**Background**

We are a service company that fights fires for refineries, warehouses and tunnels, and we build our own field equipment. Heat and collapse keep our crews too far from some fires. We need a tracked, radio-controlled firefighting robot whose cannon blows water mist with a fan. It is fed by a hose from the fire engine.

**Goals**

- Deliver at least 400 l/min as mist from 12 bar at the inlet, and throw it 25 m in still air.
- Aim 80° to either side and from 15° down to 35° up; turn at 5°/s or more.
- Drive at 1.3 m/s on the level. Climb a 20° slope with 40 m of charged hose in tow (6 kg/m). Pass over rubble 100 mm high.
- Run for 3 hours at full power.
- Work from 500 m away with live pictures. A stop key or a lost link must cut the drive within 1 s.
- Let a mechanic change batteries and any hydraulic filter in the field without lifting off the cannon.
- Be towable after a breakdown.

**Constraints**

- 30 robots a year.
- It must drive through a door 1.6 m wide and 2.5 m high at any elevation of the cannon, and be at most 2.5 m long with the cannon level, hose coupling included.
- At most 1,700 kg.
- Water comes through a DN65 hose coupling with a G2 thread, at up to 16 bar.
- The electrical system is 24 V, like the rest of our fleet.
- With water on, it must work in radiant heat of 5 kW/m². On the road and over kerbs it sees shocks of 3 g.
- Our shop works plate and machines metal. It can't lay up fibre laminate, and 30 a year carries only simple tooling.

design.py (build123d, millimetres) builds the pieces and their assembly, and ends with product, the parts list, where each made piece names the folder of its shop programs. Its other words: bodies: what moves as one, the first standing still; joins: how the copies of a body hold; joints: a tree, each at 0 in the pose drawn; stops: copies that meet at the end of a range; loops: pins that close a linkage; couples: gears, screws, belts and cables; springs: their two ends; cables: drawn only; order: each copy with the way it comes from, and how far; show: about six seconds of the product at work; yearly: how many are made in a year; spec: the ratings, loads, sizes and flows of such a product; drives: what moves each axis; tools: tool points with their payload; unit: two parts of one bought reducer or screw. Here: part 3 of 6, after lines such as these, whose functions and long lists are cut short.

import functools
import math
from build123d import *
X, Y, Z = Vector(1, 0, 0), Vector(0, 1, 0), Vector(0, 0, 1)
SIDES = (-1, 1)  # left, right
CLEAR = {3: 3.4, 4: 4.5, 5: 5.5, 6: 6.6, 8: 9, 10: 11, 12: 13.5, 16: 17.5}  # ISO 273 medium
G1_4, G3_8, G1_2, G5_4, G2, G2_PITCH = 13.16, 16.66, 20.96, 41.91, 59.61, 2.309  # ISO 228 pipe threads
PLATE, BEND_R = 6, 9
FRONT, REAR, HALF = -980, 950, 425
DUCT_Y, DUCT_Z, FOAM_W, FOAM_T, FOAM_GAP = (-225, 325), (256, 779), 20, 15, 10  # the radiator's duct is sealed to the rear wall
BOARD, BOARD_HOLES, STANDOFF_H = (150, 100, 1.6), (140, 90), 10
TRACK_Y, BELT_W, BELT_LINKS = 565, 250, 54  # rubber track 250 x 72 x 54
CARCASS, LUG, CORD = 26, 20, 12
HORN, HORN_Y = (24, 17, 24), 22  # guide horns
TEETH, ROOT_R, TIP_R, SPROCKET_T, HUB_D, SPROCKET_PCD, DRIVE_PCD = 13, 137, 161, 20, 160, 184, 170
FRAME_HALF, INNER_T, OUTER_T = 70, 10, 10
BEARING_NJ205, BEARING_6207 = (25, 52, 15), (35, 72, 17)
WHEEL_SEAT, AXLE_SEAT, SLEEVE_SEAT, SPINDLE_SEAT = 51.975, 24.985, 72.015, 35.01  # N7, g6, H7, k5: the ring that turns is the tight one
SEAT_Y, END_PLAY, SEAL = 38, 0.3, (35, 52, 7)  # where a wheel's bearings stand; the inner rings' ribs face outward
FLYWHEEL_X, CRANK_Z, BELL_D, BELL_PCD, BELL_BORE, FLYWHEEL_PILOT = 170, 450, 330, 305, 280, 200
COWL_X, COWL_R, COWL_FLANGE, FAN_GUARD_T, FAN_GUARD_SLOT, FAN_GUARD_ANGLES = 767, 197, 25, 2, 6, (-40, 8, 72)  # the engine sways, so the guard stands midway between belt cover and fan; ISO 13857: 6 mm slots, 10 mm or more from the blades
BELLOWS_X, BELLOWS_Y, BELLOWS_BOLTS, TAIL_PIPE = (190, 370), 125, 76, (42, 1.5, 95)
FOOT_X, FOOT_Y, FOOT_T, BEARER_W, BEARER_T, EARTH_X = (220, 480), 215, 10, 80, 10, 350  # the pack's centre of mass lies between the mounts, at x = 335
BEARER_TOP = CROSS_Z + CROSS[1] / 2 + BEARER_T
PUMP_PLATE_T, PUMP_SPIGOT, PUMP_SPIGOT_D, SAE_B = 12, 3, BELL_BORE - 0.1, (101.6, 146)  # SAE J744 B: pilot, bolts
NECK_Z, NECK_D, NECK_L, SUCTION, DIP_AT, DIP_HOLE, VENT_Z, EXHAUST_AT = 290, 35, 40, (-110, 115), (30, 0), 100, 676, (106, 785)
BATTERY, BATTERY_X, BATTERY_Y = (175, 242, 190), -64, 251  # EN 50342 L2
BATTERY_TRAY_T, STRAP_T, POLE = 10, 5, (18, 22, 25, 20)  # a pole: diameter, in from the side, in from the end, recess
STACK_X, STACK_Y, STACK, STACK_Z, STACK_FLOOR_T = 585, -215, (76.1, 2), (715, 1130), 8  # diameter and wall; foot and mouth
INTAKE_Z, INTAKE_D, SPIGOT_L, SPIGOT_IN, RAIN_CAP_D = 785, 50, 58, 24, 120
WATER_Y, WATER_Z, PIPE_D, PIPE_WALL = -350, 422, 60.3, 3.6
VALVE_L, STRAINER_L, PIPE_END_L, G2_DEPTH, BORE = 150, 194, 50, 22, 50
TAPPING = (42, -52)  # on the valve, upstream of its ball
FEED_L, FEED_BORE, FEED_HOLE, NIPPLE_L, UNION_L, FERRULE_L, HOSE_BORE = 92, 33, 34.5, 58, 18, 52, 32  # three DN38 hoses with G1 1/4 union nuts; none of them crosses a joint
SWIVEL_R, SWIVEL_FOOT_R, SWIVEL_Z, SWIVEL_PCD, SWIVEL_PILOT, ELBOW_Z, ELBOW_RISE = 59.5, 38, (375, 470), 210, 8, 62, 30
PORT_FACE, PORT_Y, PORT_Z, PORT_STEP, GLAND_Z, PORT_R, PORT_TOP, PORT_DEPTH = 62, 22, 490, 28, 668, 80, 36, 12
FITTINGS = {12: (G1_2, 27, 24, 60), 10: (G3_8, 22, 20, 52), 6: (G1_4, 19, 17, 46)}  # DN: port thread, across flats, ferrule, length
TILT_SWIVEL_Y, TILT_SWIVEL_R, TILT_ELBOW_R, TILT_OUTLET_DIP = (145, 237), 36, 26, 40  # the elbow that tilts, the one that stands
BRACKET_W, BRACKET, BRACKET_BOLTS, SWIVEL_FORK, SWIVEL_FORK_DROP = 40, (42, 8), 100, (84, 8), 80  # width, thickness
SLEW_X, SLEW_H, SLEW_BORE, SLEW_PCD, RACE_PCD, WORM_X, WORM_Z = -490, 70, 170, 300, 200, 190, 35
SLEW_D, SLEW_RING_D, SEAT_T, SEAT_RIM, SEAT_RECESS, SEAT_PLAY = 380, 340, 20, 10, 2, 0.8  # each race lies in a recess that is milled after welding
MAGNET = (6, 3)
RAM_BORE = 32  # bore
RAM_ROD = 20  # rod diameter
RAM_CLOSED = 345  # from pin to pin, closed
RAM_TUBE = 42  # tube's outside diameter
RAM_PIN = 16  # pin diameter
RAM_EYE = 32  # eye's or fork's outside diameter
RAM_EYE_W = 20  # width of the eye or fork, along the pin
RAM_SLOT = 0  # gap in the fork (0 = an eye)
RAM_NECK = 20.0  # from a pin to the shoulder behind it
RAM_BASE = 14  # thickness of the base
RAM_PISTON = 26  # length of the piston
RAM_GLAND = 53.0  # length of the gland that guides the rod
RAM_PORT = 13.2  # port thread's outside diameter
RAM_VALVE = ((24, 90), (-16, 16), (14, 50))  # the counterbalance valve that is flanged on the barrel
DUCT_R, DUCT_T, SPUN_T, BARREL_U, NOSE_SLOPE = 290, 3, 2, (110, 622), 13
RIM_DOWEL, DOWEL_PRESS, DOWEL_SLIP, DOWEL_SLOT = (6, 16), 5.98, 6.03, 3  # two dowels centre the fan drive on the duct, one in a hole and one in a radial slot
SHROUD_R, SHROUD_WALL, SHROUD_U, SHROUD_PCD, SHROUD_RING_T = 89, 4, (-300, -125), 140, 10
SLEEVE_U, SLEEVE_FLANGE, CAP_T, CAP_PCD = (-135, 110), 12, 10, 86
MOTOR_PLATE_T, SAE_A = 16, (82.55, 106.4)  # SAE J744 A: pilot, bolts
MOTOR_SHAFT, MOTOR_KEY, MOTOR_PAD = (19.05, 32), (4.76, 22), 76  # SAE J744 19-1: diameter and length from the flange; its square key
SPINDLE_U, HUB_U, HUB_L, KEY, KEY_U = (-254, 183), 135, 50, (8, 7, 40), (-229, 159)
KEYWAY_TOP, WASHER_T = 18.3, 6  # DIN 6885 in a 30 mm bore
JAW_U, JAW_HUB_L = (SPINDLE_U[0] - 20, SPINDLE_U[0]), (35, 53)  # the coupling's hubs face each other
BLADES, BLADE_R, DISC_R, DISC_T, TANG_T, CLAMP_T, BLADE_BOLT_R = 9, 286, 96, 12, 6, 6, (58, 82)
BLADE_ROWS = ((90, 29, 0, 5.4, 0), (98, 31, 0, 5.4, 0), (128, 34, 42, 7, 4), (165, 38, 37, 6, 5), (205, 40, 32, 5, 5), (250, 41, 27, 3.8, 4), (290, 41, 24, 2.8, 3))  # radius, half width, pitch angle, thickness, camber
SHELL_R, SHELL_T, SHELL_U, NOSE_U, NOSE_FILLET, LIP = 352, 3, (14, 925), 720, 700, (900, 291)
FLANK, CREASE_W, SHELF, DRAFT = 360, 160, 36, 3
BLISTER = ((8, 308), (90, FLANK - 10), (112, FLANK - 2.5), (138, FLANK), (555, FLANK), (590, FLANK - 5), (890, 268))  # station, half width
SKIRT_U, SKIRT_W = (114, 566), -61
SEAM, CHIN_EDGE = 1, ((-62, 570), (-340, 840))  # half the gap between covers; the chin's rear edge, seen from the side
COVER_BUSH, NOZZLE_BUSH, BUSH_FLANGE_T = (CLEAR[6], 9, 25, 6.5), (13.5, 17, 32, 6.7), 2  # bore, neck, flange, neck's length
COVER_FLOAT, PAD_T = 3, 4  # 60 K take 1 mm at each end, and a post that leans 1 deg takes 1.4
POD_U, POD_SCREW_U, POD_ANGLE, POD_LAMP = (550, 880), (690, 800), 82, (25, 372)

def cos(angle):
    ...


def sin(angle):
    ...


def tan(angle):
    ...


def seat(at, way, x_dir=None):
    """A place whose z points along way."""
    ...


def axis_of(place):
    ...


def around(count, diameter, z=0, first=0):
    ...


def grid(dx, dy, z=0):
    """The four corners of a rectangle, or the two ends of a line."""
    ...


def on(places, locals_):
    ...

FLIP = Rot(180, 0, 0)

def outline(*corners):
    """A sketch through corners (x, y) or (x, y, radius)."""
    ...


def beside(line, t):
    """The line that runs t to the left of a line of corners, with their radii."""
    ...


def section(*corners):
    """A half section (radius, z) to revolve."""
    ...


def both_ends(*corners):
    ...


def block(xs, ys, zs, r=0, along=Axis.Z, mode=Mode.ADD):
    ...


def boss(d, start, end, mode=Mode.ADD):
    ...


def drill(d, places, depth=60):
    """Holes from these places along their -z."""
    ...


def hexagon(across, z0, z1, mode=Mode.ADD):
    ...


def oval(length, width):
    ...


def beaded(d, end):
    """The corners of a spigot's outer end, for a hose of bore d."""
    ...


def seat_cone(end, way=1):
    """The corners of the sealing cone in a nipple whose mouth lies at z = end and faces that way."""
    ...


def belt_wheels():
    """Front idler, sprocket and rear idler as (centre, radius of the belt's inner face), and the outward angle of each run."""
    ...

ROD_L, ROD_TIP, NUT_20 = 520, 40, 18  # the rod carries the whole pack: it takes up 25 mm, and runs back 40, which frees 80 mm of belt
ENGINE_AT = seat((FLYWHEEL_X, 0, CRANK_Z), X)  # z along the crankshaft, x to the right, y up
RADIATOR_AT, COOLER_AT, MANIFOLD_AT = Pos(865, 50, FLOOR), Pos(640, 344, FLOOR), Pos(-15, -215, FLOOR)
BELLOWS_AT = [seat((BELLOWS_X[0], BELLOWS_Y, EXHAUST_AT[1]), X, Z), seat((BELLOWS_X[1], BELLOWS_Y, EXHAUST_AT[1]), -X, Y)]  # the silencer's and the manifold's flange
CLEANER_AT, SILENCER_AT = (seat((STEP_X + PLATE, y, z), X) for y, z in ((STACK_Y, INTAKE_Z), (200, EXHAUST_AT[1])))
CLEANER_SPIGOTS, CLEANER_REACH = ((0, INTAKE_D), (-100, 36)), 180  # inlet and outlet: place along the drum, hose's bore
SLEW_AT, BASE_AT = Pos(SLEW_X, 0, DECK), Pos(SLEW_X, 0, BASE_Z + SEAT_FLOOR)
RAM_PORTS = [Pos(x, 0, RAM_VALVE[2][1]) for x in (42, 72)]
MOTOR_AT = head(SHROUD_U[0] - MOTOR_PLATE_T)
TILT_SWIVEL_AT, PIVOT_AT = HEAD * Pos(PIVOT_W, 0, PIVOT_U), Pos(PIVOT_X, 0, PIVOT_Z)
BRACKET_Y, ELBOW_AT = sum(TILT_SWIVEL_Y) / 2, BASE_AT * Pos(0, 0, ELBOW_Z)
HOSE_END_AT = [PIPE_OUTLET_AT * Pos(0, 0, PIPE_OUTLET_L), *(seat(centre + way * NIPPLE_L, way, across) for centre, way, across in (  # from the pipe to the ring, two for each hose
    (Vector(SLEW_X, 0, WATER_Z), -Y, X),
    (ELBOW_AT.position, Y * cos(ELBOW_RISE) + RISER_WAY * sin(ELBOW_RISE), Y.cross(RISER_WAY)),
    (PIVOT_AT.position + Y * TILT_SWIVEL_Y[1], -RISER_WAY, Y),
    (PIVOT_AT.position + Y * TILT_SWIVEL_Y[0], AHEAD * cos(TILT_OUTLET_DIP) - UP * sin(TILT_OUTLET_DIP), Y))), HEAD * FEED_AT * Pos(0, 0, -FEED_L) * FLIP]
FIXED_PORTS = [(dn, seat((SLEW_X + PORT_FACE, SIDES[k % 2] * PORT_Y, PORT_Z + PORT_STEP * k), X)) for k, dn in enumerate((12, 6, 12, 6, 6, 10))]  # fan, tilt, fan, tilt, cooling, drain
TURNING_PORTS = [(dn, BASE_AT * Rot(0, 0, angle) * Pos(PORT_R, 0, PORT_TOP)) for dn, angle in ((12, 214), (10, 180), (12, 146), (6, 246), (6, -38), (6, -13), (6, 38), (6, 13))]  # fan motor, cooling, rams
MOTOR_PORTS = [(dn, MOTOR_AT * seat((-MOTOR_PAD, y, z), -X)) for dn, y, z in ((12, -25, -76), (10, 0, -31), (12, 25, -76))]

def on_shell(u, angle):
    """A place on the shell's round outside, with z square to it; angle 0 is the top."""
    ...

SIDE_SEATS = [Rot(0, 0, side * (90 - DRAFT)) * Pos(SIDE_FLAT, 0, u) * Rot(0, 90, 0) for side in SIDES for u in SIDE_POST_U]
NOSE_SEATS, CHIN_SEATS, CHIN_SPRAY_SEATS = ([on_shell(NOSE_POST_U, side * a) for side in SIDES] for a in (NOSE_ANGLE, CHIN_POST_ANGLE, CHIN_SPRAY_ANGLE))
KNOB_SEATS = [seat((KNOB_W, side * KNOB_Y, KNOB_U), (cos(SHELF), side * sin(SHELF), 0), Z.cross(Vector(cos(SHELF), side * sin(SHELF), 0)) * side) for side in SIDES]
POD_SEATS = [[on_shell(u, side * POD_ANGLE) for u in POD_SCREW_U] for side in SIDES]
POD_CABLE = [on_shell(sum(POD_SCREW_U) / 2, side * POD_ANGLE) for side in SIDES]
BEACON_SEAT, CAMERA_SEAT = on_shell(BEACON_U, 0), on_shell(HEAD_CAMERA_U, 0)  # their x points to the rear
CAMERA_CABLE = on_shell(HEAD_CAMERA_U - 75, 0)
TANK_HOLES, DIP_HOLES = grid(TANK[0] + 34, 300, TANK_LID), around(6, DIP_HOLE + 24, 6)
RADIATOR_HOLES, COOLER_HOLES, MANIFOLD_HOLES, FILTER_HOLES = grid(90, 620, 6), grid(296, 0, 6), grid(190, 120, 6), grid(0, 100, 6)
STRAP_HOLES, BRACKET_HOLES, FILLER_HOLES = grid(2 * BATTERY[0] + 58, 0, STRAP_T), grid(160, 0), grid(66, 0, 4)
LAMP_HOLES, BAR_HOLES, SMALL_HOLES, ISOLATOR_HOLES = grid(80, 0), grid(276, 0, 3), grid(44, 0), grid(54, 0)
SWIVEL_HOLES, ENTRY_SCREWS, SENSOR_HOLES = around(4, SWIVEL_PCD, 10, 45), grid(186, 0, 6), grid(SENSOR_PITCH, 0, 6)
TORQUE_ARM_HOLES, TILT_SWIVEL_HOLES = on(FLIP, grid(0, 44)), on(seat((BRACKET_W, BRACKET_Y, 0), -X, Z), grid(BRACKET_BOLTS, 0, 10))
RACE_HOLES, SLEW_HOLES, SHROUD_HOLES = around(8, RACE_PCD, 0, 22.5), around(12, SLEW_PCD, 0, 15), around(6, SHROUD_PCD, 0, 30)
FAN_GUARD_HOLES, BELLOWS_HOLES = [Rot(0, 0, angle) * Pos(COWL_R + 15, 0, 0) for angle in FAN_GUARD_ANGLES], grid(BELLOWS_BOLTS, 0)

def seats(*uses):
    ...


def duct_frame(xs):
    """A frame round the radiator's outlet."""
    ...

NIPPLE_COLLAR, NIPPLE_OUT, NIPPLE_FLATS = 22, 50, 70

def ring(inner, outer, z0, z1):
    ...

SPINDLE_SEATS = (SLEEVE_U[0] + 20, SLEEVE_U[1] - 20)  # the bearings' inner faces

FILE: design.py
def make_bearing_sleeve():
    (rear, front), r, flange = SLEEVE_U, SLEEVE_SEAT / 2, SHROUD_U[1]
    with BuildPart() as sleeve:
        revolve(section((r + 0.6, rear), (55.4, rear), (56, rear + 1), (56, flange), (84, flange), (84, flange + SLEEVE_FLANGE), (50, flange + SLEEVE_FLANGE), (50, front - 0.6), (49.4, front),
                        (r + 0.6, front), (r, front - 1), (r, SPINDLE_SEATS[1]), (31, SPINDLE_SEATS[1]), (31, SPINDLE_SEATS[0]), (r, SPINDLE_SEATS[0]), (r, rear + 1)), Axis.Z)
        drill(CLEAR[8], around(6, SHROUD_PCD, flange + SLEEVE_FLANGE, 30), SLEEVE_FLANGE)
        drill(6, around(4, CAP_PCD, front, 45) + on(Pos(0, 0, rear) * FLIP, around(4, CAP_PCD, 0, 45)), 16)
    return sleeve.part


def make_bearing_cap():
    r = BEARING_6207[1] / 2 - 0.05
    with BuildPart() as cap:
        revolve(section((31, -2.9), (r - 0.5, -2.9), (r, -2.4), (r, 0), (50, 0), (50, CAP_T - 0.6), (49.4, CAP_T), (SEAL[1] / 2 + 0.4, CAP_T), (SEAL[1] / 2, CAP_T - 1), (SEAL[1] / 2, 2), (19, 2), (19, -1.4), (31, -1.4)), Axis.Z)
        drill(CLEAR[6], around(4, CAP_PCD, CAP_T, 45))
    return cap.part


def key_shape():
    with BuildSketch() as sketch:
        SlotOverall(KEY[2], KEY[0])
    return sketch.sketch


def key_seat(u):
    """The floor of a DIN 6885 keyway in a 30 mm shaft, 4 deep."""
    return seat((11, 0, u), X, Z)


def make_spindle():
    (rear, front), r, shoulder = SPINDLE_U, SPINDLE_SEAT / 2, JAW_U[1] + JAW_HUB_L[1]
    with BuildPart() as spindle:
        revolve(section((0, rear), (14, rear), (14.99, rear + 1), (14.99, shoulder), (17, shoulder), (17, -150), (r, -148), (r, SPINDLE_SEATS[0]), (22, SPINDLE_SEATS[0]), (22, SPINDLE_SEATS[1]), (r, SPINDLE_SEATS[1]),
                        (r, HUB_U - 1.5), (r - 0.5, HUB_U), (14.99, HUB_U), (14.99, front - 1), (14, front), (0, front)), Axis.Z)
        for u in KEY_U:
            extrude(key_seat(u) * key_shape(), 5, mode=Mode.SUBTRACT)
        drill(12, [Pos(0, 0, front)], 32)
    return spindle.part


def make_motor_plate():
    with BuildPart() as plate:
        revolve(section((SAE_A[0] / 2 + 0.03, 0), (SHROUD_R - 2, 0), (SHROUD_R, 2), (SHROUD_R, MOTOR_PLATE_T), (56, MOTOR_PLATE_T), (56, MOTOR_PLATE_T + 3.4), (55.4, MOTOR_PLATE_T + 4), (SAE_A[0] / 2 + 0.03, MOTOR_PLATE_T + 4)), Axis.Z)
        drill(CLEAR[8], around(6, SHROUD_PCD, MOTOR_PLATE_T, 30))
        drill(10, around(2, SAE_A[1], MOTOR_PLATE_T + 4))
    return plate.part


def make_rotor_hub():
    with BuildPart() as hub:
        revolve(section((15.5, 0), (DISC_R - 1, 0), (DISC_R, 1), (DISC_R, DISC_T), (36, DISC_T), (36, HUB_L - 1), (35, HUB_L), (15.01, HUB_L), (15.01, 0.5)), Axis.Z)
        block((0, KEYWAY_TOP), (-KEY[0] / 2, KEY[0] / 2), (0, HUB_L), mode=Mode.SUBTRACT)
        drill(8, [p for r in BLADE_BOLT_R for p in around(BLADES, 2 * r, DISC_T)])
    return hub.part


def make_blade_clamp():
    with BuildPart() as clamp:
        ring(36.2, DISC_R, 0, CLAMP_T)
        drill(CLEAR[8], [p for r in BLADE_BOLT_R for p in around(BLADES, 2 * r, CLAMP_T)])
    return clamp.part


def make_hub_washer():
    with BuildPart() as washer:
        ring(CLEAR[12] / 2, 25, 0, WASHER_T)
    return washer.part


def blade_line(row, lift=0, swell=0, reach=1):
    """A parabola across the blade at one row: its mean line, or one of its faces. The edge at +y leads."""
    radius, half, pitch, _, camber = row
    height = lambda s: lift - half * s * tan(pitch) + (swell - camber) * (1 - s * s)
    ends = [Vector(radius, half * s, height(s)) for s in (-reach, reach)]
    return Edge.make_bezier(ends[0], Vector(radius, 0, 2 * height(0)) - (ends[0] + ends[1]) / 2 + X * radius, ends[1])


def make_blade():
    span = 180 / BLADES - 0.6
    with BuildPart() as blade:
        for row in BLADE_ROWS:
            with BuildSketch(Plane.YZ.offset(row[0])):
                back, face = (blade_line(row, side, side * (row[3] / 2 - 1)) for side in SIDES)
                add(Plane.YZ.offset(row[0]).to_local_coords(Face(Wire([back, Edge.make_line(back @ 1, face @ 1), face, Edge.make_line(face @ 0, back @ 0)]))))
        loft(ruled=True)
        Cylinder(BLADE_R, 200, mode=Mode.INTERSECT)
        with BuildSketch():
            add(outline((42, -42 * tan(span), 3), (DISC_R, -DISC_R * tan(span), 1), (DISC_R, DISC_R * tan(span), 1), (42, 42 * tan(span), 3)))
        extrude(amount=TANG_T / 2, both=True, taper=1.5)
        drill(8.5, [Pos(r, 0, TANG_T) for r in BLADE_BOLT_R])
    return blade.part


SHELL_LINE = [(SHELL_R, -20), (SHELL_R, NOSE_U, NOSE_FILLET), (SHELL_R - (LIP[0] - NOSE_U) * tan(NOSE_SLOPE), LIP[0], 40), (2 * LIP[1] - 310, 2 * SHELL_U[1] - LIP[0])]


def shell_radius(u):
    return on_shell(min(u, LIP[0]), 0).position.X - max(u - LIP[0], 0) * 0.8


@functools.cache
def shell_round(inset=0, side=1):
    """The upper or lower half of the round body, inset from its outside."""
    line = beside(SHELL_LINE, inset)
    with BuildPart() as body:
        revolve(Rot(0, 0, -90 * side) * section(*line, (0, line[-1][1]), (0, line[0][1])), Axis.Z, 180)
    return body.part


@functools.cache
def shell_blister(inset=0):
    """The flat flanks with their crease and shelf."""
    with BuildPart() as body:
        for u, y, _ in beside(BLISTER, -inset):
            y += inset
            crease = y - CREASE_W * tan(DRAFT)
            flank = beside([(CREASE_W + 90, crease - 90 / tan(SHELF)), (CREASE_W, crease, 20), (-100, y + 100 * tan(DRAFT))], inset)
            with BuildSketch(Plane.XY.offset(u)):
                add(outline(*flank, *[(w, -v, r) for w, v, r in flank[::-1]]))
        loft(ruled=True)
    return body.part


COVER_HOLE, NOZZLE_HOLE = (bush[1] + 2 * COVER_FLOAT for bush in (COVER_BUSH, NOZZLE_BUSH))
SHELL_HOLES = [(COVER_HOLE, SIDE_SEATS + KNOB_SEATS), (CLEAR[5], POD_SEATS[0] + POD_SEATS[1] + on([BEACON_SEAT, CAMERA_SEAT], SMALL_HOLES)), (11, [*POD_CABLE, BEACON_SEAT, CAMERA_CABLE]), (NOZZLE_HOLE, NOSE_SEATS)]
CHIN_HOLES = [(COVER_HOLE, CHIN_SEATS), (NOZZLE_HOLE, CHIN_SPRAY_SEATS)]

def make_shell():
    with BuildPart() as shell:
        add([shell_round(), shell_blister()])
        add([shell_round(SHELL_T), shell_blister(SHELL_T)], mode=Mode.SUBTRACT)
        edge = [(SEAM, SHELL_U[0]), (SEAM, SKIRT_U[0]), (SKIRT_W, SKIRT_U[1]), (SEAM, SKIRT_U[1]), (SEAM, SHELL_U[1])]  # the lower edge, seen from the side
        extrude(Plane.XZ * outline(*edge, (400, SHELL_U[1]), (400, SHELL_U[0])), 400, both=True, mode=Mode.INTERSECT)
        for d, places in SHELL_HOLES:
            drill(d, on(places, [Pos(0, 0, 2)]), 10)
    return shell.part


def make_chin():
    edge = outline((-SEAM, CHIN_EDGE[0][1]), *CHIN_EDGE, (CHIN_EDGE[1][0], SHELL_U[1]), (-SEAM, SHELL_U[1]))
    with BuildPart() as chin:
        add(shell_round(0, -1))
        add(shell_round(SHELL_T, -1), mode=Mode.SUBTRACT)
        extrude(Plane.XZ * edge, 400, both=True, mode=Mode.INTERSECT)
        for d, places in CHIN_HOLES:
            drill(d, on(places, [Pos(0, 0, 2)]), 10)
    return chin.part


def pod_body(inset, start, end):
    """A wedge that grows out of the flank toward the front; its top is creased, and rises to the shell."""
    rows = []
    for u in (start, end):
        f = (u - POD_U[0]) / (POD_U[1] - POD_U[0])
        outer, low, high = 378 + 34 * f - inset, inset - 32 + 14 * f, 88 - 18 * f - inset
        crease = 364 - 40 * f - inset / 2
        ledge = high + (outer - crease) * 0.2
        rows.append(Plane.XY.offset(u) * outline((low, 260), (low, outer, 9 - inset), (high, outer, 9 - inset), (ledge, crease), (ledge + (crease - 260) * 0.9, 260)))
    return Solid.make_loft([row.face().outer_wire() for row in rows], True)


@functools.cache
def make_right_pod():
    with BuildPart() as pod:
        add(pod_body(0, *POD_U))
        add(pod_body(4, POD_U[0] + 4, POD_U[1] - 36), mode=Mode.SUBTRACT)
        for place in POD_SEATS[1]:
            boss(14, (place * Pos(0, 0, -2)).position, (place * Pos(0, 0, 90)).position)
        add(pod_body(0, *POD_U), mode=Mode.INTERSECT)
        add([shell_round(-0.1), shell_blister(-0.1)], mode=Mode.SUBTRACT)
        extrude(Plane.YZ * outline(*beside(SHELL_LINE, -0.1), (0, SHELL_U[1]), (0, 0)), -60, mode=Mode.SUBTRACT)  # the chin slides past
        drill(3.9, on(POD_SEATS[1], [Pos(0, 0, 18)]), 20)
        drill(50.2, [Pos(*POD_LAMP, POD_U[1])], 30)
        drill(12, [Pos(*POD_LAMP, POD_U[1])], 40)
    return pod.part


def make_left_pod():
    with BuildPart() as pod:
        add(mirror(make_right_pod(), Plane.XZ, mode=Mode.PRIVATE))
    return pod.part


# ---------------------------------------------------------------- standard parts
def make_screw(name):
    """ISO 4762 cap screws, ISO 7380 button screws and pan-head tapping screws."""
    d, length = map(float, name.split()[-1].lstrip("M").split("x"))
    if name.startswith("Cap"):
        r, high, key = {6: 5, 8: 6.5, 10: 8, 12: 9, 16: 12}[d], d, {6: 5, 8: 6, 10: 8, 12: 10, 16: 14}[d]
        crown = [(r, 0.9 * high), (r - 0.1 * high, high)]
    else:
        r, high, key = {3: (2.85, 1.65, 2), 4.8: (4.55, 4, 3), 5: (4.75, 2.75, 3), 6: (5.25, 3.3, 4), 8: (7, 4.4, 5)}[d]
        crown = [(r, 0.15 * high), (0.8 * r, 0.65 * high), (0.48 * r, high)]
    tip = [(0.5, -length), (d / 2, 0.8 * d - length)] if name.startswith("Tapping") else [(d / 2 - 0.5, -length), (d / 2, 0.5 - length)]
    with BuildPart() as screw:
        revolve(section((0, -length), *tip, (d / 2, 0), (r, 0), *crown, (0, high)), Axis.Z)
        hexagon(key, 0.45 * high, high, Mode.SUBTRACT)
    return screw.part


def make_nut(d, across, high):
    with BuildPart() as nut:
        hexagon(across, 0, high)
        drill(d, [Pos(0, 0, high)])
    return nut.part


def make_lock_nut(d, across, high, crown, top):
    """ISO 7040, with a nylon insert."""
    with BuildPart() as nut:
        hexagon(across, 0, high)
        revolve(section((0, high), (crown / 2, high), (crown / 2, (high + top) / 2), (0.43 * crown, top), (0, top)), Axis.Z)
        drill(d, [Pos(0, 0, top)])
    return nut.part


def make_dowel():  # ISO 2338
    with BuildPart() as dowel:
        boss(RIM_DOWEL[0], (0, 0, 0), (0, 0, RIM_DOWEL[1]))
        chamfer(dowel.edges().filter_by(GeomType.CIRCLE), 0.6)
    return dowel.part


def make_magnet():  # poled across its diameter
    with BuildPart() as magnet:
        boss(MAGNET[0], (0, 0, 0), (0, 0, MAGNET[1]))
        chamfer(magnet.edges().filter_by(GeomType.CIRCLE), 0.15)
    return magnet.part


def make_annulus(bore, outside, width):
    """A washer, or one ring of a bearing."""
    with BuildPart() as part:
        ring(bore / 2, outside / 2, 0, width)
    return part.part


def make_inner_ring(bore, outside, width):
    return make_annulus(bore, bore + 0.32 * (outside - bore), width)


def make_outer_ring(bore, outside, width):
    return make_annulus(bore + 0.32 * (outside - bore) + 0.1, outside, width)


def make_shaft_seal():
    r, big, w = SEAL[0] / 2, SEAL[1] / 2, SEAL[2]
    with BuildPart() as seal:
        revolve(section((big, 0), (big, w), (big - 2, w), (big - 2, 2), (r + 2.2, 2), (r + 2.2, 6.5), (r, 5), (r + 1.4, 2), (r, 0.5), (r + 1.5, 0)), Axis.Z)
    return seal.part


def make_tension_rod():
    with BuildPart() as rod:
        boss(20, (0, 0, 0), (0, 0, -ROD_L))
    return rod.part


def make_key():
    with BuildPart() as key:
        extrude(key_shape(), KEY[1])
    return key.part


def make_tilt_bush():
    with BuildPart() as bush:
        revolve(section((15, -14), (17, -14), (17, 0), (21, 0), (21, 2), (15, 2)), Axis.Z)
    return bush.part


def make_buffer(d, high, thread, stud_length):
    with BuildPart() as buffer:
        revolve(section((0, -stud_length), (thread / 2, -stud_length), (thread / 2, 0), (d / 2, 0), (d / 2, 2.5), (d / 2 - 1.5, high / 2), (d / 2, high - 2.5), (d / 2, high), (0, high)), Axis.Z)
        drill(thread, [Pos(0, 0, high)], thread + 2)
    return buffer.part


def make_standoff():
    with BuildPart() as standoff:
        hexagon(5.5, 0, STANDOFF_H)
        boss(3, (0, 0, 0), (0, 0, -6))
        drill(3, [Pos(0, 0, STANDOFF_H)], 6)
    return standoff.part


def make_shell_knob():
    with BuildPart() as knob:
        revolve(section((0, -16), (3, -16), (3, 0), (15, 0), (15, 6), (9, 12), (9, 42, 6), (0, 42)), Axis.Z)
        block((-5, 5), (-25, 25), (6, 22), 4)
    return knob.part


def make_flank_knob():
    with BuildPart() as knob:
        revolve(section((0, -16), (3, -16), (3, 0), (8, 0), (8, 7), (14, 9), (14, 17, 3), (0, 18)), Axis.Z)
        drill(6.5, around(6, 30, 20), 14)  # finger grooves
    return knob.part


# ---------------------------------------------------------------- bought units: running gear
def belt_stations(offset):
    """Places on the belt's inner face, one a link, with z outward; at offset 0 they lie between the cores."""
    wheels, runs = belt_wheels()
    legs = []  # round the sprocket, down to the rear idler, along the ground and up again
    for k, start, end in ((1, runs[0], runs[1]), (2, runs[1], runs[2]), (0, runs[2] + 360, runs[0])):
        (centre, r), (onward, s) = wheels[k], wheels[(k + 1) % 3]
        normal = Vector(cos(end), sin(end))
        legs.append((math.radians(start - end) * (r + CORD), lambda f, c=centre, r=r, a=start, b=end: (c + Vector(cos(a + (b - a) * f), sin(a + (b - a) * f)) * r, a + (b - a) * f)))
        p, q = centre + normal * r, onward + normal * s
        legs.append(((q - p).length, lambda f, p=p, q=q, a=end: (p + (q - p) * f, a)))
    total, places = sum(length for length, _ in legs), []
    for link in range(BELT_LINKS):
        s = (legs[0][0] / 2 + (link + offset) * total / BELT_LINKS) % total
        for length, at in legs:
            if 0 <= s < length:
                point, angle = at(s / length)
                places.append(seat((point.X, 0, point.Y), (cos(angle), 0, sin(angle)), Y))
            s -= length
    return places


def belt_outline(grow):
    wheels, runs = belt_wheels()
    spot = lambda k, angle: wheels[k % 3][0] + Vector(cos(angle), sin(angle)) * (wheels[k % 3][1] + grow)
    with BuildSketch() as sketch:
        with BuildLine():
            for k, (before, after) in enumerate(zip([270, *runs], runs)):
                ThreePointArc(spot(k, before), spot(k, (before + after) / 2), spot(k, after))
                Line(spot(k, after), spot(k + 1, after))
        make_face()
    return Plane.XZ * sketch.sketch


def make_track():
    with BuildPart() as belt:
        extrude(belt_outline(CARCASS + LUG), BELT_W / 2, both=True)
        extrude(belt_outline(0), BELT_W / 2, both=True, mode=Mode.SUBTRACT)
        with Locations(*[p * Pos(side * 75, 0, CARCASS + LUG) for side in SIDES for p in belt_stations(side / 4)]):
            Box(110, 30, 2 * LUG, mode=Mode.SUBTRACT)  # staggered tread
        with Locations(*on(belt_stations(0), [Pos(0, 0, 20)])):
            Box(26, 40, 60, mode=Mode.SUBTRACT)  # the sprocket's teeth reach in between the cores
        with Locations(*on(belt_stations(0.5), grid(2 * HORN_Y, 0, 2 - HORN[2] / 2))):
            Box(HORN[1], HORN[0], HORN[2] + 4)
    return belt.part


def make_final_drive():
    with BuildPart() as drive:
        revolve(section((0, -165), (64, -165), (69, -160), (69, -82), (70, -80), (70, -FRAME_HALF), (98, -FRAME_HALF), (98, -54), (55, -54), (55, 40), (0, 40)), Axis.Z)
        drill(12, around(8, DRIVE_PCD, -54, 22.5), 16)
    return drive.part


def make_drive_hub():
    r = HUB_D / 2
    with BuildPart() as hub:
        revolve(section((55.05, -53.9), (r, -53.9), (r, -35), (102, -35), (102, -SPROCKET_T / 2), (r, -SPROCKET_T / 2), (r, 62), (r - 8, 75), (0, 75), (0, 40.1), (55.05, 40.1)), Axis.Z)
        drill(12, around(9, SPROCKET_PCD, -SPROCKET_T / 2), 25)
        for plug in around(2, 90, 75):
            boss(22, plug.position, plug.position + Z * 5)
        boss(48, (0, 0, 74), (0, 0, 82))  # turned over, this cap frees the hub from motor and brake for towing
    return hub.part


# ---------------------------------------------------------------- bought units: power pack
def oval_flange(place, t, hole):
    """An exhaust flange that reaches t along the place's z."""
    extrude(place * oval(BELLOWS_BOLTS + 24, 60), t)
    drill(hole, on(place * FLIP if t > 0 else place, BELLOWS_HOLES), abs(t))


def make_engine():
    outlet = ENGINE_AT.inverse() * BELLOWS_AT[1]
    elbow = (outlet * Pos(0, 0, -50)).position
    with BuildPart() as engine:
        revolve(section((BELL_BORE / 2, 0), (BELL_D / 2, 0), (BELL_D / 2, 70), (130, 100), (0, 100), (0, 85), (BELL_BORE / 2, 85)), Axis.Z)  # flywheel housing
        block((-115, 115), (-95, 200), (95, 520), 25)  # block
        block((-100, 100), (-185, -90), (125, 500), 25)  # sump
        block((-95, 95), (195, 300), (105, 510), 12)  # head
        block((-62, 62), (295, 365), (120, 495), 25)  # rocker cover
        block((-125, 135), (-90, 160), (515, 545), 45)  # gear case
        boss(40, (0, 360, 440), (0, 385, 440))  # oil filler
        block((-165, -90), (215, 275), (130, 420), 20)  # inlet manifold
        block((90, 160), (205, 265), (130, 420), 20)  # exhaust manifold
        boss(50, elbow - Y * 80, elbow + Y * 25)
        boss(44, elbow, outlet.position)
        oval_flange(outlet, -12, 8)
        block((-170, -110), (60, 170), (300, 430), 10)  # injection pump
        boss(85, (150, 60, 86), (150, 60, 125))
        boss(80, (150, 60, 120), (150, 60, 270))  # starter
        boss(125, (165, 150, 490), (165, 150, 580))  # alternator
        block((-145, -95), (-232, -80), (495, 520), 12)  # water pump inlet
        extrude(Plane.XY.offset(544) * outline((-175, -45, 50), (20, -125, 70), (285, 115, 62), (175, 265, 62)), 38)  # belt cover
        boss(130.2, (0, 0, 545), (0, 0, 575.1), Mode.SUBTRACT)
        boss(90.2, (0, 0, 545), (0, 0, 590), Mode.SUBTRACT)
        boss(45, (72, 295, 400), (72, 380, 400))  # coolant filler and its cap
        boss(76, (-110, -10, 240), (-200, -10, 240))  # oil filter
        for side in SIDES:
            for z in (x - FLYWHEEL_X for x in FOOT_X):
                block((side * 65, side * (FOOT_Y + 28)), (FOOT_LEVEL, FOOT_LEVEL + FOOT_T), (z - 30, z + 30), 10, Axis.Y)
                extrude(Plane.XY.offset(z) * outline((side * 80, FOOT_LEVEL + 5), (side * 195, FOOT_LEVEL + 5), (side * 112, FOOT_LEVEL + 52)), 5, both=True)
        drill(CLEAR[10], on(ENGINE_AT.inverse(), seats("engine")), FOOT_T)
        drill(10, on(FLIP, around(8, BELL_PCD, 0, 22.5)), 18)
        drill(50.1, [Pos(0, 0, 600)], 520)
    return engine.part


FOOT_LEVEL = BEARER_TOP + 30 - CRANK_Z


def make_crankshaft():
    with BuildPart() as crank:
        revolve(section((0, 30), (FLYWHEEL_PILOT / 2 + 0.03, 30), (FLYWHEEL_PILOT / 2 + 0.03, 25), (135, 25), (135, 84.9), (25, 84.9), (25, 545.1), (65, 545.1), (65, 575), (45, 575), (45, 640), (0, 640)), Axis.Z)
        for place in around(7, 220, 625):
            with Locations(place * Rot(30, 0, 0)):
                Box(150, 55, 3)  # cooling fan
        drill(8, on(Pos(0, 0, 30) * FLIP, around(6, 170)), 16)
    return crank.part


def spline_section(grow=0):
    """SAE B 13-tooth 16/32 spline."""
    return outline(*[((r + grow) * cos(a + 360 / 13 * k), (r + grow) * sin(a + 360 / 13 * k)) for k in range(13) for r, a in ((9.3, -9), (11, -3.5), (11, 3.5), (9.3, 9))])


def coupling_teeth(grow=0):
    return outline(*[((r + grow) * cos(a + 15 * k), (r + grow) * sin(a + 15 * k)) for k in range(24) for r, a in ((29, -5), (33, -2), (33, 2), (29, 5))])


def make_pump_coupling():  # the nylon flange, centred in the flywheel's recess
    with BuildPart() as coupling:
        revolve(section((0, 4), (42, 4), (42, 20), (FLYWHEEL_PILOT / 2, 20), (FLYWHEEL_PILOT / 2, 30), (0, 30)), Axis.Z)
        extrude(coupling_teeth(0.3), 30, mode=Mode.SUBTRACT)
        drill(CLEAR[8], around(6, 170, 30))
    return coupling.part


def make_coupling_hub():  # clamped on the pump's spline beforehand; its crowned teeth plug into the flange
    with BuildPart() as hub:
        boss(56, (0, 0, -2), (0, 0, 27))
        extrude(Plane.XY.offset(10) * coupling_teeth(), 15)
        extrude(Plane.XY.offset(-2) * spline_section(0.04), 29, mode=Mode.SUBTRACT)
    return hub.part


def make_pump_stack():
    with BuildPart() as pumps:
        boss(SAE_B[0], (0, 0, 9), (0, 0, 0))
        with BuildSketch(Plane.XY.offset(-14)):
            SlotOverall(SAE_B[1] + 32, 110)
        extrude(amount=14)
        for start in (-14, -160):  # a travel pump for each track, with its two control coils
            block((-58, 58), (-70, 75), (start, start - 140), 18)
            boss(40, (-85, 95, start - 70), (85, 95, start - 70))
            block((-30, 30), (70, 115), (start - 40, start - 100))
        boss(100, (0, 0, -150), (0, 0, -320))
        block((-52, 52), (-60, 65), (-315, -430), 22)  # fan pump and charge pump
        drill(CLEAR[12], around(2, SAE_B[1]), 14)
        drill(25.1, [Pos(0, 0, 9)], 409)
    return pumps.part


def make_pump_shaft():
    with BuildPart() as shaft:
        boss(25, (0, 0, -399.9), (0, 0, 10))
        extrude(Plane.XY.offset(10) * spline_section(), 29)
    return shaft.part


def foot_plate(holes, margin=14, d=CLEAR[6]):
    """The flange that a unit stands on, round its bolt pattern."""
    spots = [p.position for p in holes]
    block([f(p.X for p in spots) + m for f, m in ((min, -margin), (max, margin))], [f(p.Y for p in spots) + m for f, m in ((min, -margin), (max, margin))], (0, spots[0].Z), margin / 2)
    drill(d, holes, spots[0].Z)


def make_radiator():
    local = RADIATOR_AT.inverse()
    fan = local * seat((COWL_X, 0, CRANK_Z), X)
    with BuildPart() as radiator:
        foot_plate(RADIATOR_HOLES)
        block((-50, 50), (-280, 280), (6, 60), 14, Axis.Y)
        block((-50, 50), (-280, 280), (530, 590), 14, Axis.Y)
        block((-36, 36), (-275, 275), (55, 535))
        with Locations(*[Pos(36, 0, 80 + 24 * k) for k in range(19)]):
            Box(8, 520, 12, mode=Mode.SUBTRACT)
        add(local * duct_frame((RADIATOR_AT.position.X + 30, REAR - PLATE - FOAM_GAP)))
        deep = -36 - fan.position.X
        cowl = section((COWL_R, 0), (COWL_R + COWL_FLANGE, 0), (COWL_R + COWL_FLANGE, 6), (COWL_R + 3, 6), (COWL_R + 3, deep + 1), (COWL_R, deep + 1))  # round the engine's fan
        revolve(fan * cowl, Axis(fan.position, X))
        drill(5, on(local, seats("fan guard")), FAN_GUARD_T + 6)
    return radiator.part


def make_oil_cooler():
    with BuildPart() as cooler:
        foot_plate(COOLER_HOLES)
        block((-135, 135), (-32, 31), (5, 370), 6)
        boss(255, (0, 0, 238), (0, -60, 238))  # fan ring
        boss(90, (0, 0, 238), (0, -82, 238))
    return cooler.part


def make_valve_block():
    with BuildPart() as valves:
        foot_plate(MANIFOLD_HOLES)
        block((-80, 80), (-45, 45), (5, 90))
        for x in (-55, 0, 55):
            block((x - 22, x + 22), (-30, 30), (89, 135), 3)
            boss(38, (x, -72, 113), (x, 72, 113))
    return valves.part


def make_oil_filter():
    with BuildPart() as filter_:
        foot_plate(FILTER_HOLES)
        boss(70, (0, 0, 5), (0, 0, 121))
        block((-36, 36), (-36, 36), (120, 165), 8)
    return filter_.part


def canister(length):
    """A drum on two tapped feet."""
    with BuildPart() as drum:
        revolve(Pos(0, 0, 80) * Rot(0, 90, 0) * section(*both_ends((62, length / 2, 14), (0, length / 2))), Axis((0, 0, 80), X))
        for foot in BRACKET_HOLES:
            block((foot.position.X - 12, foot.position.X + 12), (-30, 30), (0, 30))
        drill(8, on(FLIP, BRACKET_HOLES), 14)
    return drum.part


def make_air_cleaner():
    with BuildPart() as cleaner:
        add(canister(260))
        for x, d in CLEANER_SPIGOTS:
            revolve(Pos(x, 0, 0) * section((0, 110), (d / 2, 110), *beaded(d, CLEANER_REACH), (0, CLEANER_REACH)), Axis((x, 0, 0), Z))
            drill(d - 6, [Pos(x, 0, CLEANER_REACH)], 45)
    return cleaner.part


def make_rain_cap():
    r, big = STACK[0] / 2, RAIN_CAP_D / 2
    with BuildPart() as cap:
        revolve(section((r, -35), (r + 3, -35), (r + 3, 3), (r - 2, 3), (r - 2, 0), (r, 0)), Axis.Z)  # slit socket with a band clamp
        revolve(section((big - 2, -15), (big, -15), (big, 38, 18), (0, 46), (0, 44), (big - 2, 36, 16)), Axis.Z)
        with Locations(*around(4, r + big + 1, -5)):
            Box(big - r - 3, 3, 14)
    return cap.part


def make_drain_valve():
    with BuildPart() as valve:
        boss(G3_8, (0, 0, -8), (0, 0, 0))
        hexagon(22, 0, 7)
        extrude(Plane.XZ * outline((-8, 7), (8, 7), (8, 16), (1.5, 34), (-1.5, 34), (-8, 16)), 8, both=True)  # the rubber bill
        drill(10, [Pos(0, 0, -8) * FLIP], 24)
    return valve.part


def make_silencer():
    inlet = SILENCER_AT.inverse() * BELLOWS_AT[0]
    with BuildPart() as silencer:
        add(canister(300))
        boss(44, inlet.position, inlet.position - Z * 40)
        oval_flange(inlet, -12, 8)
        drill(TAIL_PIPE[0] + 0.1, [seat((150, 0, 80), X)], 20)  # slit socket with a band clamp
    return silencer.part


def make_bellows():
    length = BELLOWS_X[1] - BELLOWS_X[0]
    waves = [corner for z in range(30, length - 30, 10) for corner in ((21, z), (27, z + 3), (27, z + 7))]
    with BuildPart() as bellows:
        revolve(section((0, 0), (21, 0), *waves, (21, length - 30), (21, length), (0, length)), Axis.Z)
        oval_flange(Pos(), 8, CLEAR[8])
        oval_flange(BELLOWS_AT[0].inverse() * BELLOWS_AT[1], 8, CLEAR[8])
        drill(38, [Pos(0, 0, length)], length)
    return bellows.part


def make_battery():
    (x, y), (d, from_side, from_end, recess) = (BATTERY[0] / 2, BATTERY[1] / 2), POLE
    with BuildPart() as battery:
        block((-x, x), (-y, y), (0, BATTERY[2]), 6)
        for side in SIDES:
            block((-x, 45 - x), (side * y, side * (y - 2 * from_end)), (BATTERY[2] - recess, BATTERY[2]), mode=Mode.SUBTRACT)
            boss(d, (from_side - x, side * (y - from_end), BATTERY[2] - recess - 1), (from_side - x, side * (y - from_end), BATTERY[2] - 2))
    return battery.part


def make_pole_fuse():
    with BuildPart() as clamp:
        block((-48, 17), (-17, 17), (0, 38), 5)
        drill(POLE[0], [FLIP], POLE[3])
    return clamp.part


def make_tank_flange():
    r = DIP_HOLE / 2
    with BuildPart() as flange:
        revolve(section((0, -380), (14, -380), (14, -20), (r - 1, -20), (r - 1, 0), (r + 22, 0), (r + 22, 6), (42, 6), (42, 48), (0, 48)), Axis.Z)
        drill(CLEAR[6], DIP_HOLES)
    return flange.part


def make_drain_plug():  # DIN 908
    with BuildPart() as plug:
        revolve(section((0, -12), (G3_8 / 2 - 1, -12), (G3_8 / 2, -11), (G3_8 / 2, 0), (11, 0), (11, 2.5), (10.5, 3), (0, 3)), Axis.Z)
        hexagon(8, -4.5, 3, Mode.SUBTRACT)
    return plug.part


def make_filler():
    with BuildPart() as filler:
        revolve(section((14, -55), *[(r, -z) for r, z in beaded(NECK_D, 55)[::-1]], (NECK_D / 2, -15), (24, -15), (24, 0), (41, 0), (41, 4), (24, 4), (23, 8), (0, 8), (0, -2), (14, -2)), Axis.Z)
        drill(CLEAR[5], FILLER_HOLES)
    return filler.part


# ---------------------------------------------------------------- bought units: water
def along_x(*corners):
    revolve(Rot(0, 90, 0) * section(*corners), Axis.X)


def make_water_valve():
    half = VALVE_L / 2
    with BuildPart() as valve:
        along_x(*both_ends((50, 32, 12), (38, 48), (38, half), (G2 / 2, half), (G2 / 2, half - G2_DEPTH - 0.1), (BORE / 2, half - G2_DEPTH - 0.1)))
        boss(40, (0, 0, 40), (0, 0, 75))
        block((-55, 45), (-42, 42), (70, 170), 12)  # actuator
        boss(12, (-50, 0, 100), (-72, 0, 100))
        boss(64, (-70, 0, 100), (-80, 0, 100))  # hand wheel, reached through the side slot
        boss(32, (TAPPING[0], 0, -30), (TAPPING[0], 0, TAPPING[1]))
        drill(G1_2, [seat((TAPPING[0], 0, TAPPING[1]), -Z)], 14)
        drill(10, [seat((TAPPING[0], 0, TAPPING[1]), -Z)], 40)
        Sphere(40.05, mode=Mode.SUBTRACT)
        boss(16.1, (0, 0, 30), (0, 0, 100), Mode.SUBTRACT)
    return valve.part


def make_valve_ball():
    with BuildPart() as ball:
        Sphere(40)
        boss(16, (0, 0, 30), (0, 0, 99.9))
        boss(BORE, (-50, 0, 0), (50, 0, 0), Mode.SUBTRACT)
    return ball.part


def make_strainer():
    end = -STRAINER_L
    with BuildPart() as strainer:
        along_x((0, G2_DEPTH), (G2 / 2, G2_DEPTH), (G2 / 2, 0), (36, 0), (36, end + 30), (42, end + 30), (42, end), (0, end))
        boss(66, (-60, 0, 0), (-145, 0, -85))  # holds the mesh element
        boss(78, (-140, 0, -80), (-155, 0, -95))
        block((-70, -40), (-22, 22), (0, 66), 6)  # pressure sender
        boss(BORE, (G2_DEPTH, 0, 0), (end, 0, 0), Mode.SUBTRACT)
        boss(G2, (end + G2_DEPTH, 0, 0), (end, 0, 0), Mode.SUBTRACT)
    return strainer.part


def make_cooling_valve():
    with BuildPart() as valve:
        boss(G1_2, (0, 0, -14), (0, 0, 0))
        hexagon(27, 0, 10)
        block((-20, 20), (-20, 20), (10, 62), 4)
        boss(36, (-18, 0, 35), (-70, 0, 35))  # coil
        block((-65, 22), (-22, 22), (60, 90), 4)  # five outlets
    return valve.part


def make_hose_coupling():
    with BuildPart() as coupling:
        revolve(section((G2 / 2, NIPPLE_COLLAR + 4), (36, NIPPLE_COLLAR + 4), (36, 62), (44, 64), (44, 84), (BORE / 2, 84), (BORE / 2, NIPPLE_OUT), (G2 / 2, NIPPLE_OUT)), Axis.Z)
    return coupling.part


def make_hose_tail():
    with BuildPart() as tail:
        revolve(section((BORE / 2, 84), (44, 84), (44, 100), (40, 104), (40, 145), (BORE / 2, 145)), Axis.Z)
    return tail.part


def hose_nipple(place):
    """A G1 1/4 nipple of a bought unit, from the passage's middle to its mouth at this place."""
    boss(G5_4, place.position, (place * Pos(0, 0, -NIPPLE_L)).position)
    revolve(place * section((0, 0), *seat_cone(0), (FEED_BORE / 2, -NIPPLE_L), (0, -NIPPLE_L)), Axis(place.position, axis_of(place)), mode=Mode.SUBTRACT)


def hose_ports(unit_at, ports):
    for dn, place in ports:
        drill(FITTINGS[dn][0], [unit_at.inverse() * place], PORT_DEPTH)


def make_swivel_body():  # oil and cooling passages and the slip ring lie in its wall and are not drawn
    foot, waist, inlet, glands = (z - BASE_AT.position.Z for z in (*SWIVEL_Z, WATER_Z, GLAND_Z))
    top = -SWIVEL_PILOT - 0.1
    with BuildPart() as body:
        revolve(section((0, foot), (SWIVEL_FOOT_R, foot), (SWIVEL_FOOT_R, waist), (SWIVEL_R, waist), (SWIVEL_R, top), (0, top)), Axis.Z)
        block((0, PORT_FACE), (-2 * PORT_Y, 2 * PORT_Y), (waist, glands + 14))  # the fixed ports face the service opening, below the deck's rib
        hose_nipple(BASE_AT.inverse() * HOSE_END_AT[1])
        drill(68.1, [Pos(0, 0, top)], 50)
        boss(90.1, (0, 0, top - 14.8), (0, 0, top - 35), Mode.SUBTRACT)
        drill(BORE, [Pos()], 20 - inlet)
        drill(10, on(Pos(0, 0, foot), TORQUE_ARM_HOLES), 18)
        hose_ports(BASE_AT, FIXED_PORTS)
    return body.part


def make_swivel_elbow():
    pilot, flange, disc, stem = SLEW_BORE / 2 - 0.5, SWIVEL_PCD / 2 + 10, PORT_R + 17, -SWIVEL_PILOT - 50
    with BuildPart() as elbow:
        revolve(section((0, stem), (34, stem), (34, -SWIVEL_PILOT), (pilot, -SWIVEL_PILOT), (pilot, 0), (flange, 0), (flange, 10), (disc, 10), (disc, PORT_TOP), (34, PORT_TOP),
                        (34, ELBOW_Z + 34, 30), (0, ELBOW_Z + 34)), Axis.Z)
        boss(90, (0, 0, stem + 15), (0, 0, stem + 35))  # the ball bearings that the body hangs on, as one collar
        hose_nipple(BASE_AT.inverse() * HOSE_END_AT[2])
        revolve(section((0, stem), (BORE / 2, stem), (BORE / 2, ELBOW_Z + 26, 22), (0, ELBOW_Z + 26)), Axis.Z, mode=Mode.SUBTRACT)
        drill(CLEAR[8], SWIVEL_HOLES)
        hose_ports(BASE_AT, TURNING_PORTS)
    return elbow.part


def along_y(*corners, mode=Mode.ADD):
    revolve(outline(*corners), Axis.Y, mode=mode)


def make_tilt_swivel_body():
    (near, far), r = TILT_SWIVEL_Y, TILT_ELBOW_R
    with BuildPart() as body:
        along_y((0, near - r), (r, near - r, r - 2), (r, near + r), (TILT_SWIVEL_R, near + r), (TILT_SWIVEL_R, far - r), (0, far - r))
        block((BRACKET_W - 10, BRACKET_W), (BRACKET_Y - 18, BRACKET_Y + 18), (-BRACKET_BOLTS / 2 - 12, BRACKET_BOLTS / 2 + 12), 8, Axis.X)
        hose_nipple(TILT_SWIVEL_AT.inverse() * HOSE_END_AT[4])
        along_y((0, near - 19), (19, near - 19, 17), (19, near + r + 4), (22.05, near + r + 4), (22.05, far), (0, far), mode=Mode.SUBTRACT)
        boss(54.1, (0, BRACKET_Y - 8.1, 0), (0, BRACKET_Y + 12.1, 0), Mode.SUBTRACT)
        drill(CLEAR[8], TILT_SWIVEL_HOLES, 10)
    return body.part


def make_tilt_swivel_elbow():
    (near, far), r = TILT_SWIVEL_Y, TILT_ELBOW_R
    with BuildPart() as elbow:
        along_y((0, near + r + 4.1), (22, near + r + 4.1), (22, far - r + 0.1), (r, far - r + 0.1), (r, far + r, r - 2), (0, far + r))
        boss(54, (0, BRACKET_Y - 8, 0), (0, BRACKET_Y + 12, 0))  # its two ball races as one collar
        hose_nipple(PIVOT_AT.inverse() * HOSE_END_AT[3])
        along_y((0, near), (19, near), (19, far + 19, 17), (0, far + 19), mode=Mode.SUBTRACT)
    return elbow.part


def make_hose_end():
    mouth, nose = seat_cone(0)
    with BuildPart() as end:
        revolve(section((0, 0), (25, 0), (26, 6), (26, FERRULE_L), (0, FERRULE_L)), Axis.Z)
        extrude(Plane.XY.offset(1 - UNION_L) * outline(*[tuple(p.position)[:2] for p in around(6, 50 / cos(30), 0, 30)]), UNION_L + 3)  # union nut
        drill(G5_4, [Pos()])
        revolve(section((0, 0), mouth, nose, (0, nose[1])), Axis.Z)  # sealing cone
        drill(HOSE_BORE, [Pos(0, 0, FERRULE_L)])
    return end.part


def make_hose_fitting(dn):  # adaptor, union nut and ferrule as one
    thread, across, ferrule, length = FITTINGS[dn]
    with BuildPart() as fitting:
        revolve(section((0, -PORT_DEPTH + 1), (thread / 2, -PORT_DEPTH + 1), (thread / 2, 28), (ferrule / 2, 28), (ferrule / 2, length), (0, length)), Axis.Z)
        hexagon(across, 0, 8)
        hexagon(across, 11, 25)
        drill(0.75 * dn, [Pos(0, 0, length)], length + PORT_DEPTH)
    return fitting.part


def nozzle(thread, across, bore, length):
    with BuildPart() as body:
        revolve(section((0, -length), (thread / 2, -length), (thread / 2, 0), (6, 0), (6, 16), (4.5, 18), (0, 18)), Axis.Z)
        hexagon(across, 0, 9)
        drill(bore, [Pos(0, 0, 18)])
    return body.part


def make_nozzle():
    return nozzle(G1_4, 17, 4, 10)


def make_sprinkler():
    return nozzle(G3_8, 22, 3, 20)  # long enough for the hose's union inside the wall


def make_shell_sprinkler():  # the slit under its head lays a film of water over cover and pods
    with BuildPart() as sprinkler:
        revolve(section((0, -19), (G1_4 / 2, -19), (G1_4 / 2, 0), (10, 0), (10, 1.5), (5, 1.5), (5, 2.5), (10, 2.5), (10, 4), (6, 7), (0, 7)), Axis.Z)
        hexagon(6, 3.5, 7, Mode.SUBTRACT)
        drill(4, [Pos(0, 0, -19) * FLIP], 21)
    return sprinkler.part


# ---------------------------------------------------------------- bought units: slew, tilt and fan drives
def make_slew_housing():
    with BuildPart() as housing:
        revolve(section((SLEW_BORE / 2, 0), (SLEW_D / 2, 0), (SLEW_D / 2, 50), (182, 58), (170.1, 58), (170.1, 10), (125, 10), (125, 60), (SLEW_BORE / 2, 60)), Axis.Z)
        boss(62, (WORM_X + 8, -110, WORM_Z), (WORM_X + 8, 110, WORM_Z))
        ring_room = section((125, 10), (170.1, 10), (170.1, SLEW_H), (125, SLEW_H))
        revolve(ring_room, Axis.Z, mode=Mode.SUBTRACT)
        boss(40, (WORM_X, -100, WORM_Z), (WORM_X, 110, WORM_Z), Mode.SUBTRACT)
        drill(12, on(FLIP, RACE_HOLES), 22)
    return housing.part


def make_slew_ring():
    with BuildPart() as gear:
        ring(125.05, SLEW_RING_D / 2, 10.1, SLEW_H)
        drill(12, around(12, SLEW_PCD, SLEW_H, 15), 25)
    return gear.part


def make_slew_worm():
    with BuildPart() as worm:
        boss(39.8, (0, 0, -209.9), (0, 0, 0))
        boss(16, (0, 0, 0), (0, 0, 60))
    return worm.part


def make_slew_motor():
    with BuildPart() as motor:
        revolve(section((20.2, 0), (31, 0), (31, 90), (29, 90), (29, 215), (24, 215), (24, 245, 4), (0, 245), (0, 60.1), (8.05, 60.1), (8.05, 0.1), (20.2, 0.1)), Axis.Z)
    return motor.part

def ram_helper(x, way):  # the spherical bearing in an eye is drawn as one with it
    with BuildPart() as end:  # an eye, or a fork when SLOT isn't 0
        with Locations(Location((x, 0, 0), (90, 0, 0))):
            Cylinder(RAM_EYE / 2, RAM_EYE_W)
        with Locations((x + way * RAM_NECK / 2, 0, 0)):
            Box(RAM_NECK, RAM_EYE_W, RAM_EYE * 0.8)
        with Locations(Location((x, 0, 0), (90, 0, 0))):
            Cylinder(RAM_PIN / 2 + 0.1, RAM_EYE_W, mode=Mode.SUBTRACT)
        if RAM_SLOT:
            with Locations((x, 0, 0)):
                Box(RAM_EYE + 3, RAM_SLOT, RAM_EYE + 3, mode=Mode.SUBTRACT)
    return end.part


def make_ram_barrel():
    front = RAM_CLOSED - RAM_NECK - 12
    with BuildPart() as barrel:
        with Locations(Location(((RAM_NECK + front) / 2, 0, 0), (0, 90, 0))):
            Cylinder(RAM_TUBE / 2, front - RAM_NECK)
        chamfer(barrel.edges().filter_by(GeomType.CIRCLE), 2)
        with BuildSketch(Plane.YZ.offset(front - 10)):
            Circle(RAM_TUBE / 2)
            Circle(RAM_TUBE / 2 - 1, mode=Mode.SUBTRACT)
        extrude(amount=1.5, mode=Mode.SUBTRACT)  # the joint of the screwed gland
        block(*RAM_VALVE, 3)
        boss(20, (front - RAM_GLAND, 0, 0), (front - RAM_GLAND, 0, 36))
        boss(8, (RAM_VALVE[0][1] - 1, 0, 28), (front - RAM_GLAND, 0, 28))  # steel tube to the rod side
        drill(RAM_PORT, RAM_PORTS, 12)
        with Locations(Location(((RAM_NECK + RAM_BASE + front - RAM_GLAND) / 2, 0, 0), (0, 90, 0))):
            Cylinder(RAM_BORE / 2, front - RAM_GLAND - RAM_NECK - RAM_BASE, mode=Mode.SUBTRACT)
        with Locations(Location((front - RAM_GLAND / 2, 0, 0), (0, 90, 0))):
            Cylinder(RAM_ROD / 2 + 0.05, RAM_GLAND + 2, mode=Mode.SUBTRACT)
        add(ram_helper(0, 1))
    return barrel.part


def make_ram_rod():
    tail = RAM_NECK + RAM_BASE
    with BuildPart() as rod:
        with Locations(Location((tail + RAM_PISTON / 2, 0, 0), (0, 90, 0))):
            Cylinder(RAM_BORE / 2 - 0.05, RAM_PISTON)
        with Locations(Location(((tail + RAM_CLOSED - RAM_NECK + 2) / 2, 0, 0), (0, 90, 0))):
            Cylinder(RAM_ROD / 2, RAM_CLOSED - RAM_NECK + 2 - tail)
        add(ram_helper(RAM_CLOSED, -1))
    return rod.part


def make_fan_motor():
    with BuildPart() as motor:
        boss(SAE_A[0], (0, 0, 0), (0, 0, 6))
        with BuildSketch(Plane.XY.offset(-12)):
            SlotOverall(SAE_A[1] + 24, 96)
        extrude(amount=12)
        revolve(section((0, -12), (72, -12), (72, -100), (68, -104), (68, -120, 3), (63, -120), (63, -112), (16, -112), (16, -120, 2), (0, -120)), Axis.Z)
        hexagon(14, -120, -110, Mode.SUBTRACT)  # the end cover's plug and bolts
        for bolt in around(4, 88, -111, 45):
            boss(13, bolt.position, bolt.position - Z * 8)
        block((-MOTOR_PAD, -50), (-44, 44), (-96, -14), 6, Axis.X)
        hose_ports(MOTOR_AT, MOTOR_PORTS)
        drill(20, around(2, SAE_A[1], -12), 120)
        drill(CLEAR[10], around(2, SAE_A[1]), 12)
        drill(MOTOR_SHAFT[0] + 0.1, [Pos(0, 0, 6)], 96)
    return motor.part


def make_motor_shaft():
    (d, length), (key, key_l) = MOTOR_SHAFT, MOTOR_KEY
    with BuildPart() as shaft:
        boss(d, (0, 0, -89.9), (0, 0, length))
        extrude(seat((d / 2 - key + 2.1, 0, length - 2 - key_l / 2), X, Z) * oval(key_l, key), key)
    return shaft.part


def jaws(grow=0):
    """The motor hub's four jaws."""
    with BuildSketch() as sketch:
        with PolarLocations(0, 4, 45):
            add(outline((17 - grow, -4 - grow), (29 + grow, -7 - grow), (29 + grow, 7 + grow), (17 - grow, 4 + grow)))
    return Plane.XY.offset(JAW_U[0]) * sketch.sketch


def make_jaw_coupling():  # the spindle's hub with the spider as one piece
    end = JAW_U[1] + JAW_HUB_L[1]
    with BuildPart() as coupling:
        revolve(section((15, JAW_U[0] + 2), (33, JAW_U[0] + 2), (33, JAW_U[1]), (30, JAW_U[1]), (30, end), (15, end)), Axis.Z)
        extrude(jaws(0.04), JAW_U[1] - JAW_U[0], mode=Mode.SUBTRACT)
        block((0, KEYWAY_TOP), (-KEY[0] / 2, KEY[0] / 2), (JAW_U[0], end), mode=Mode.SUBTRACT)
    return coupling.part
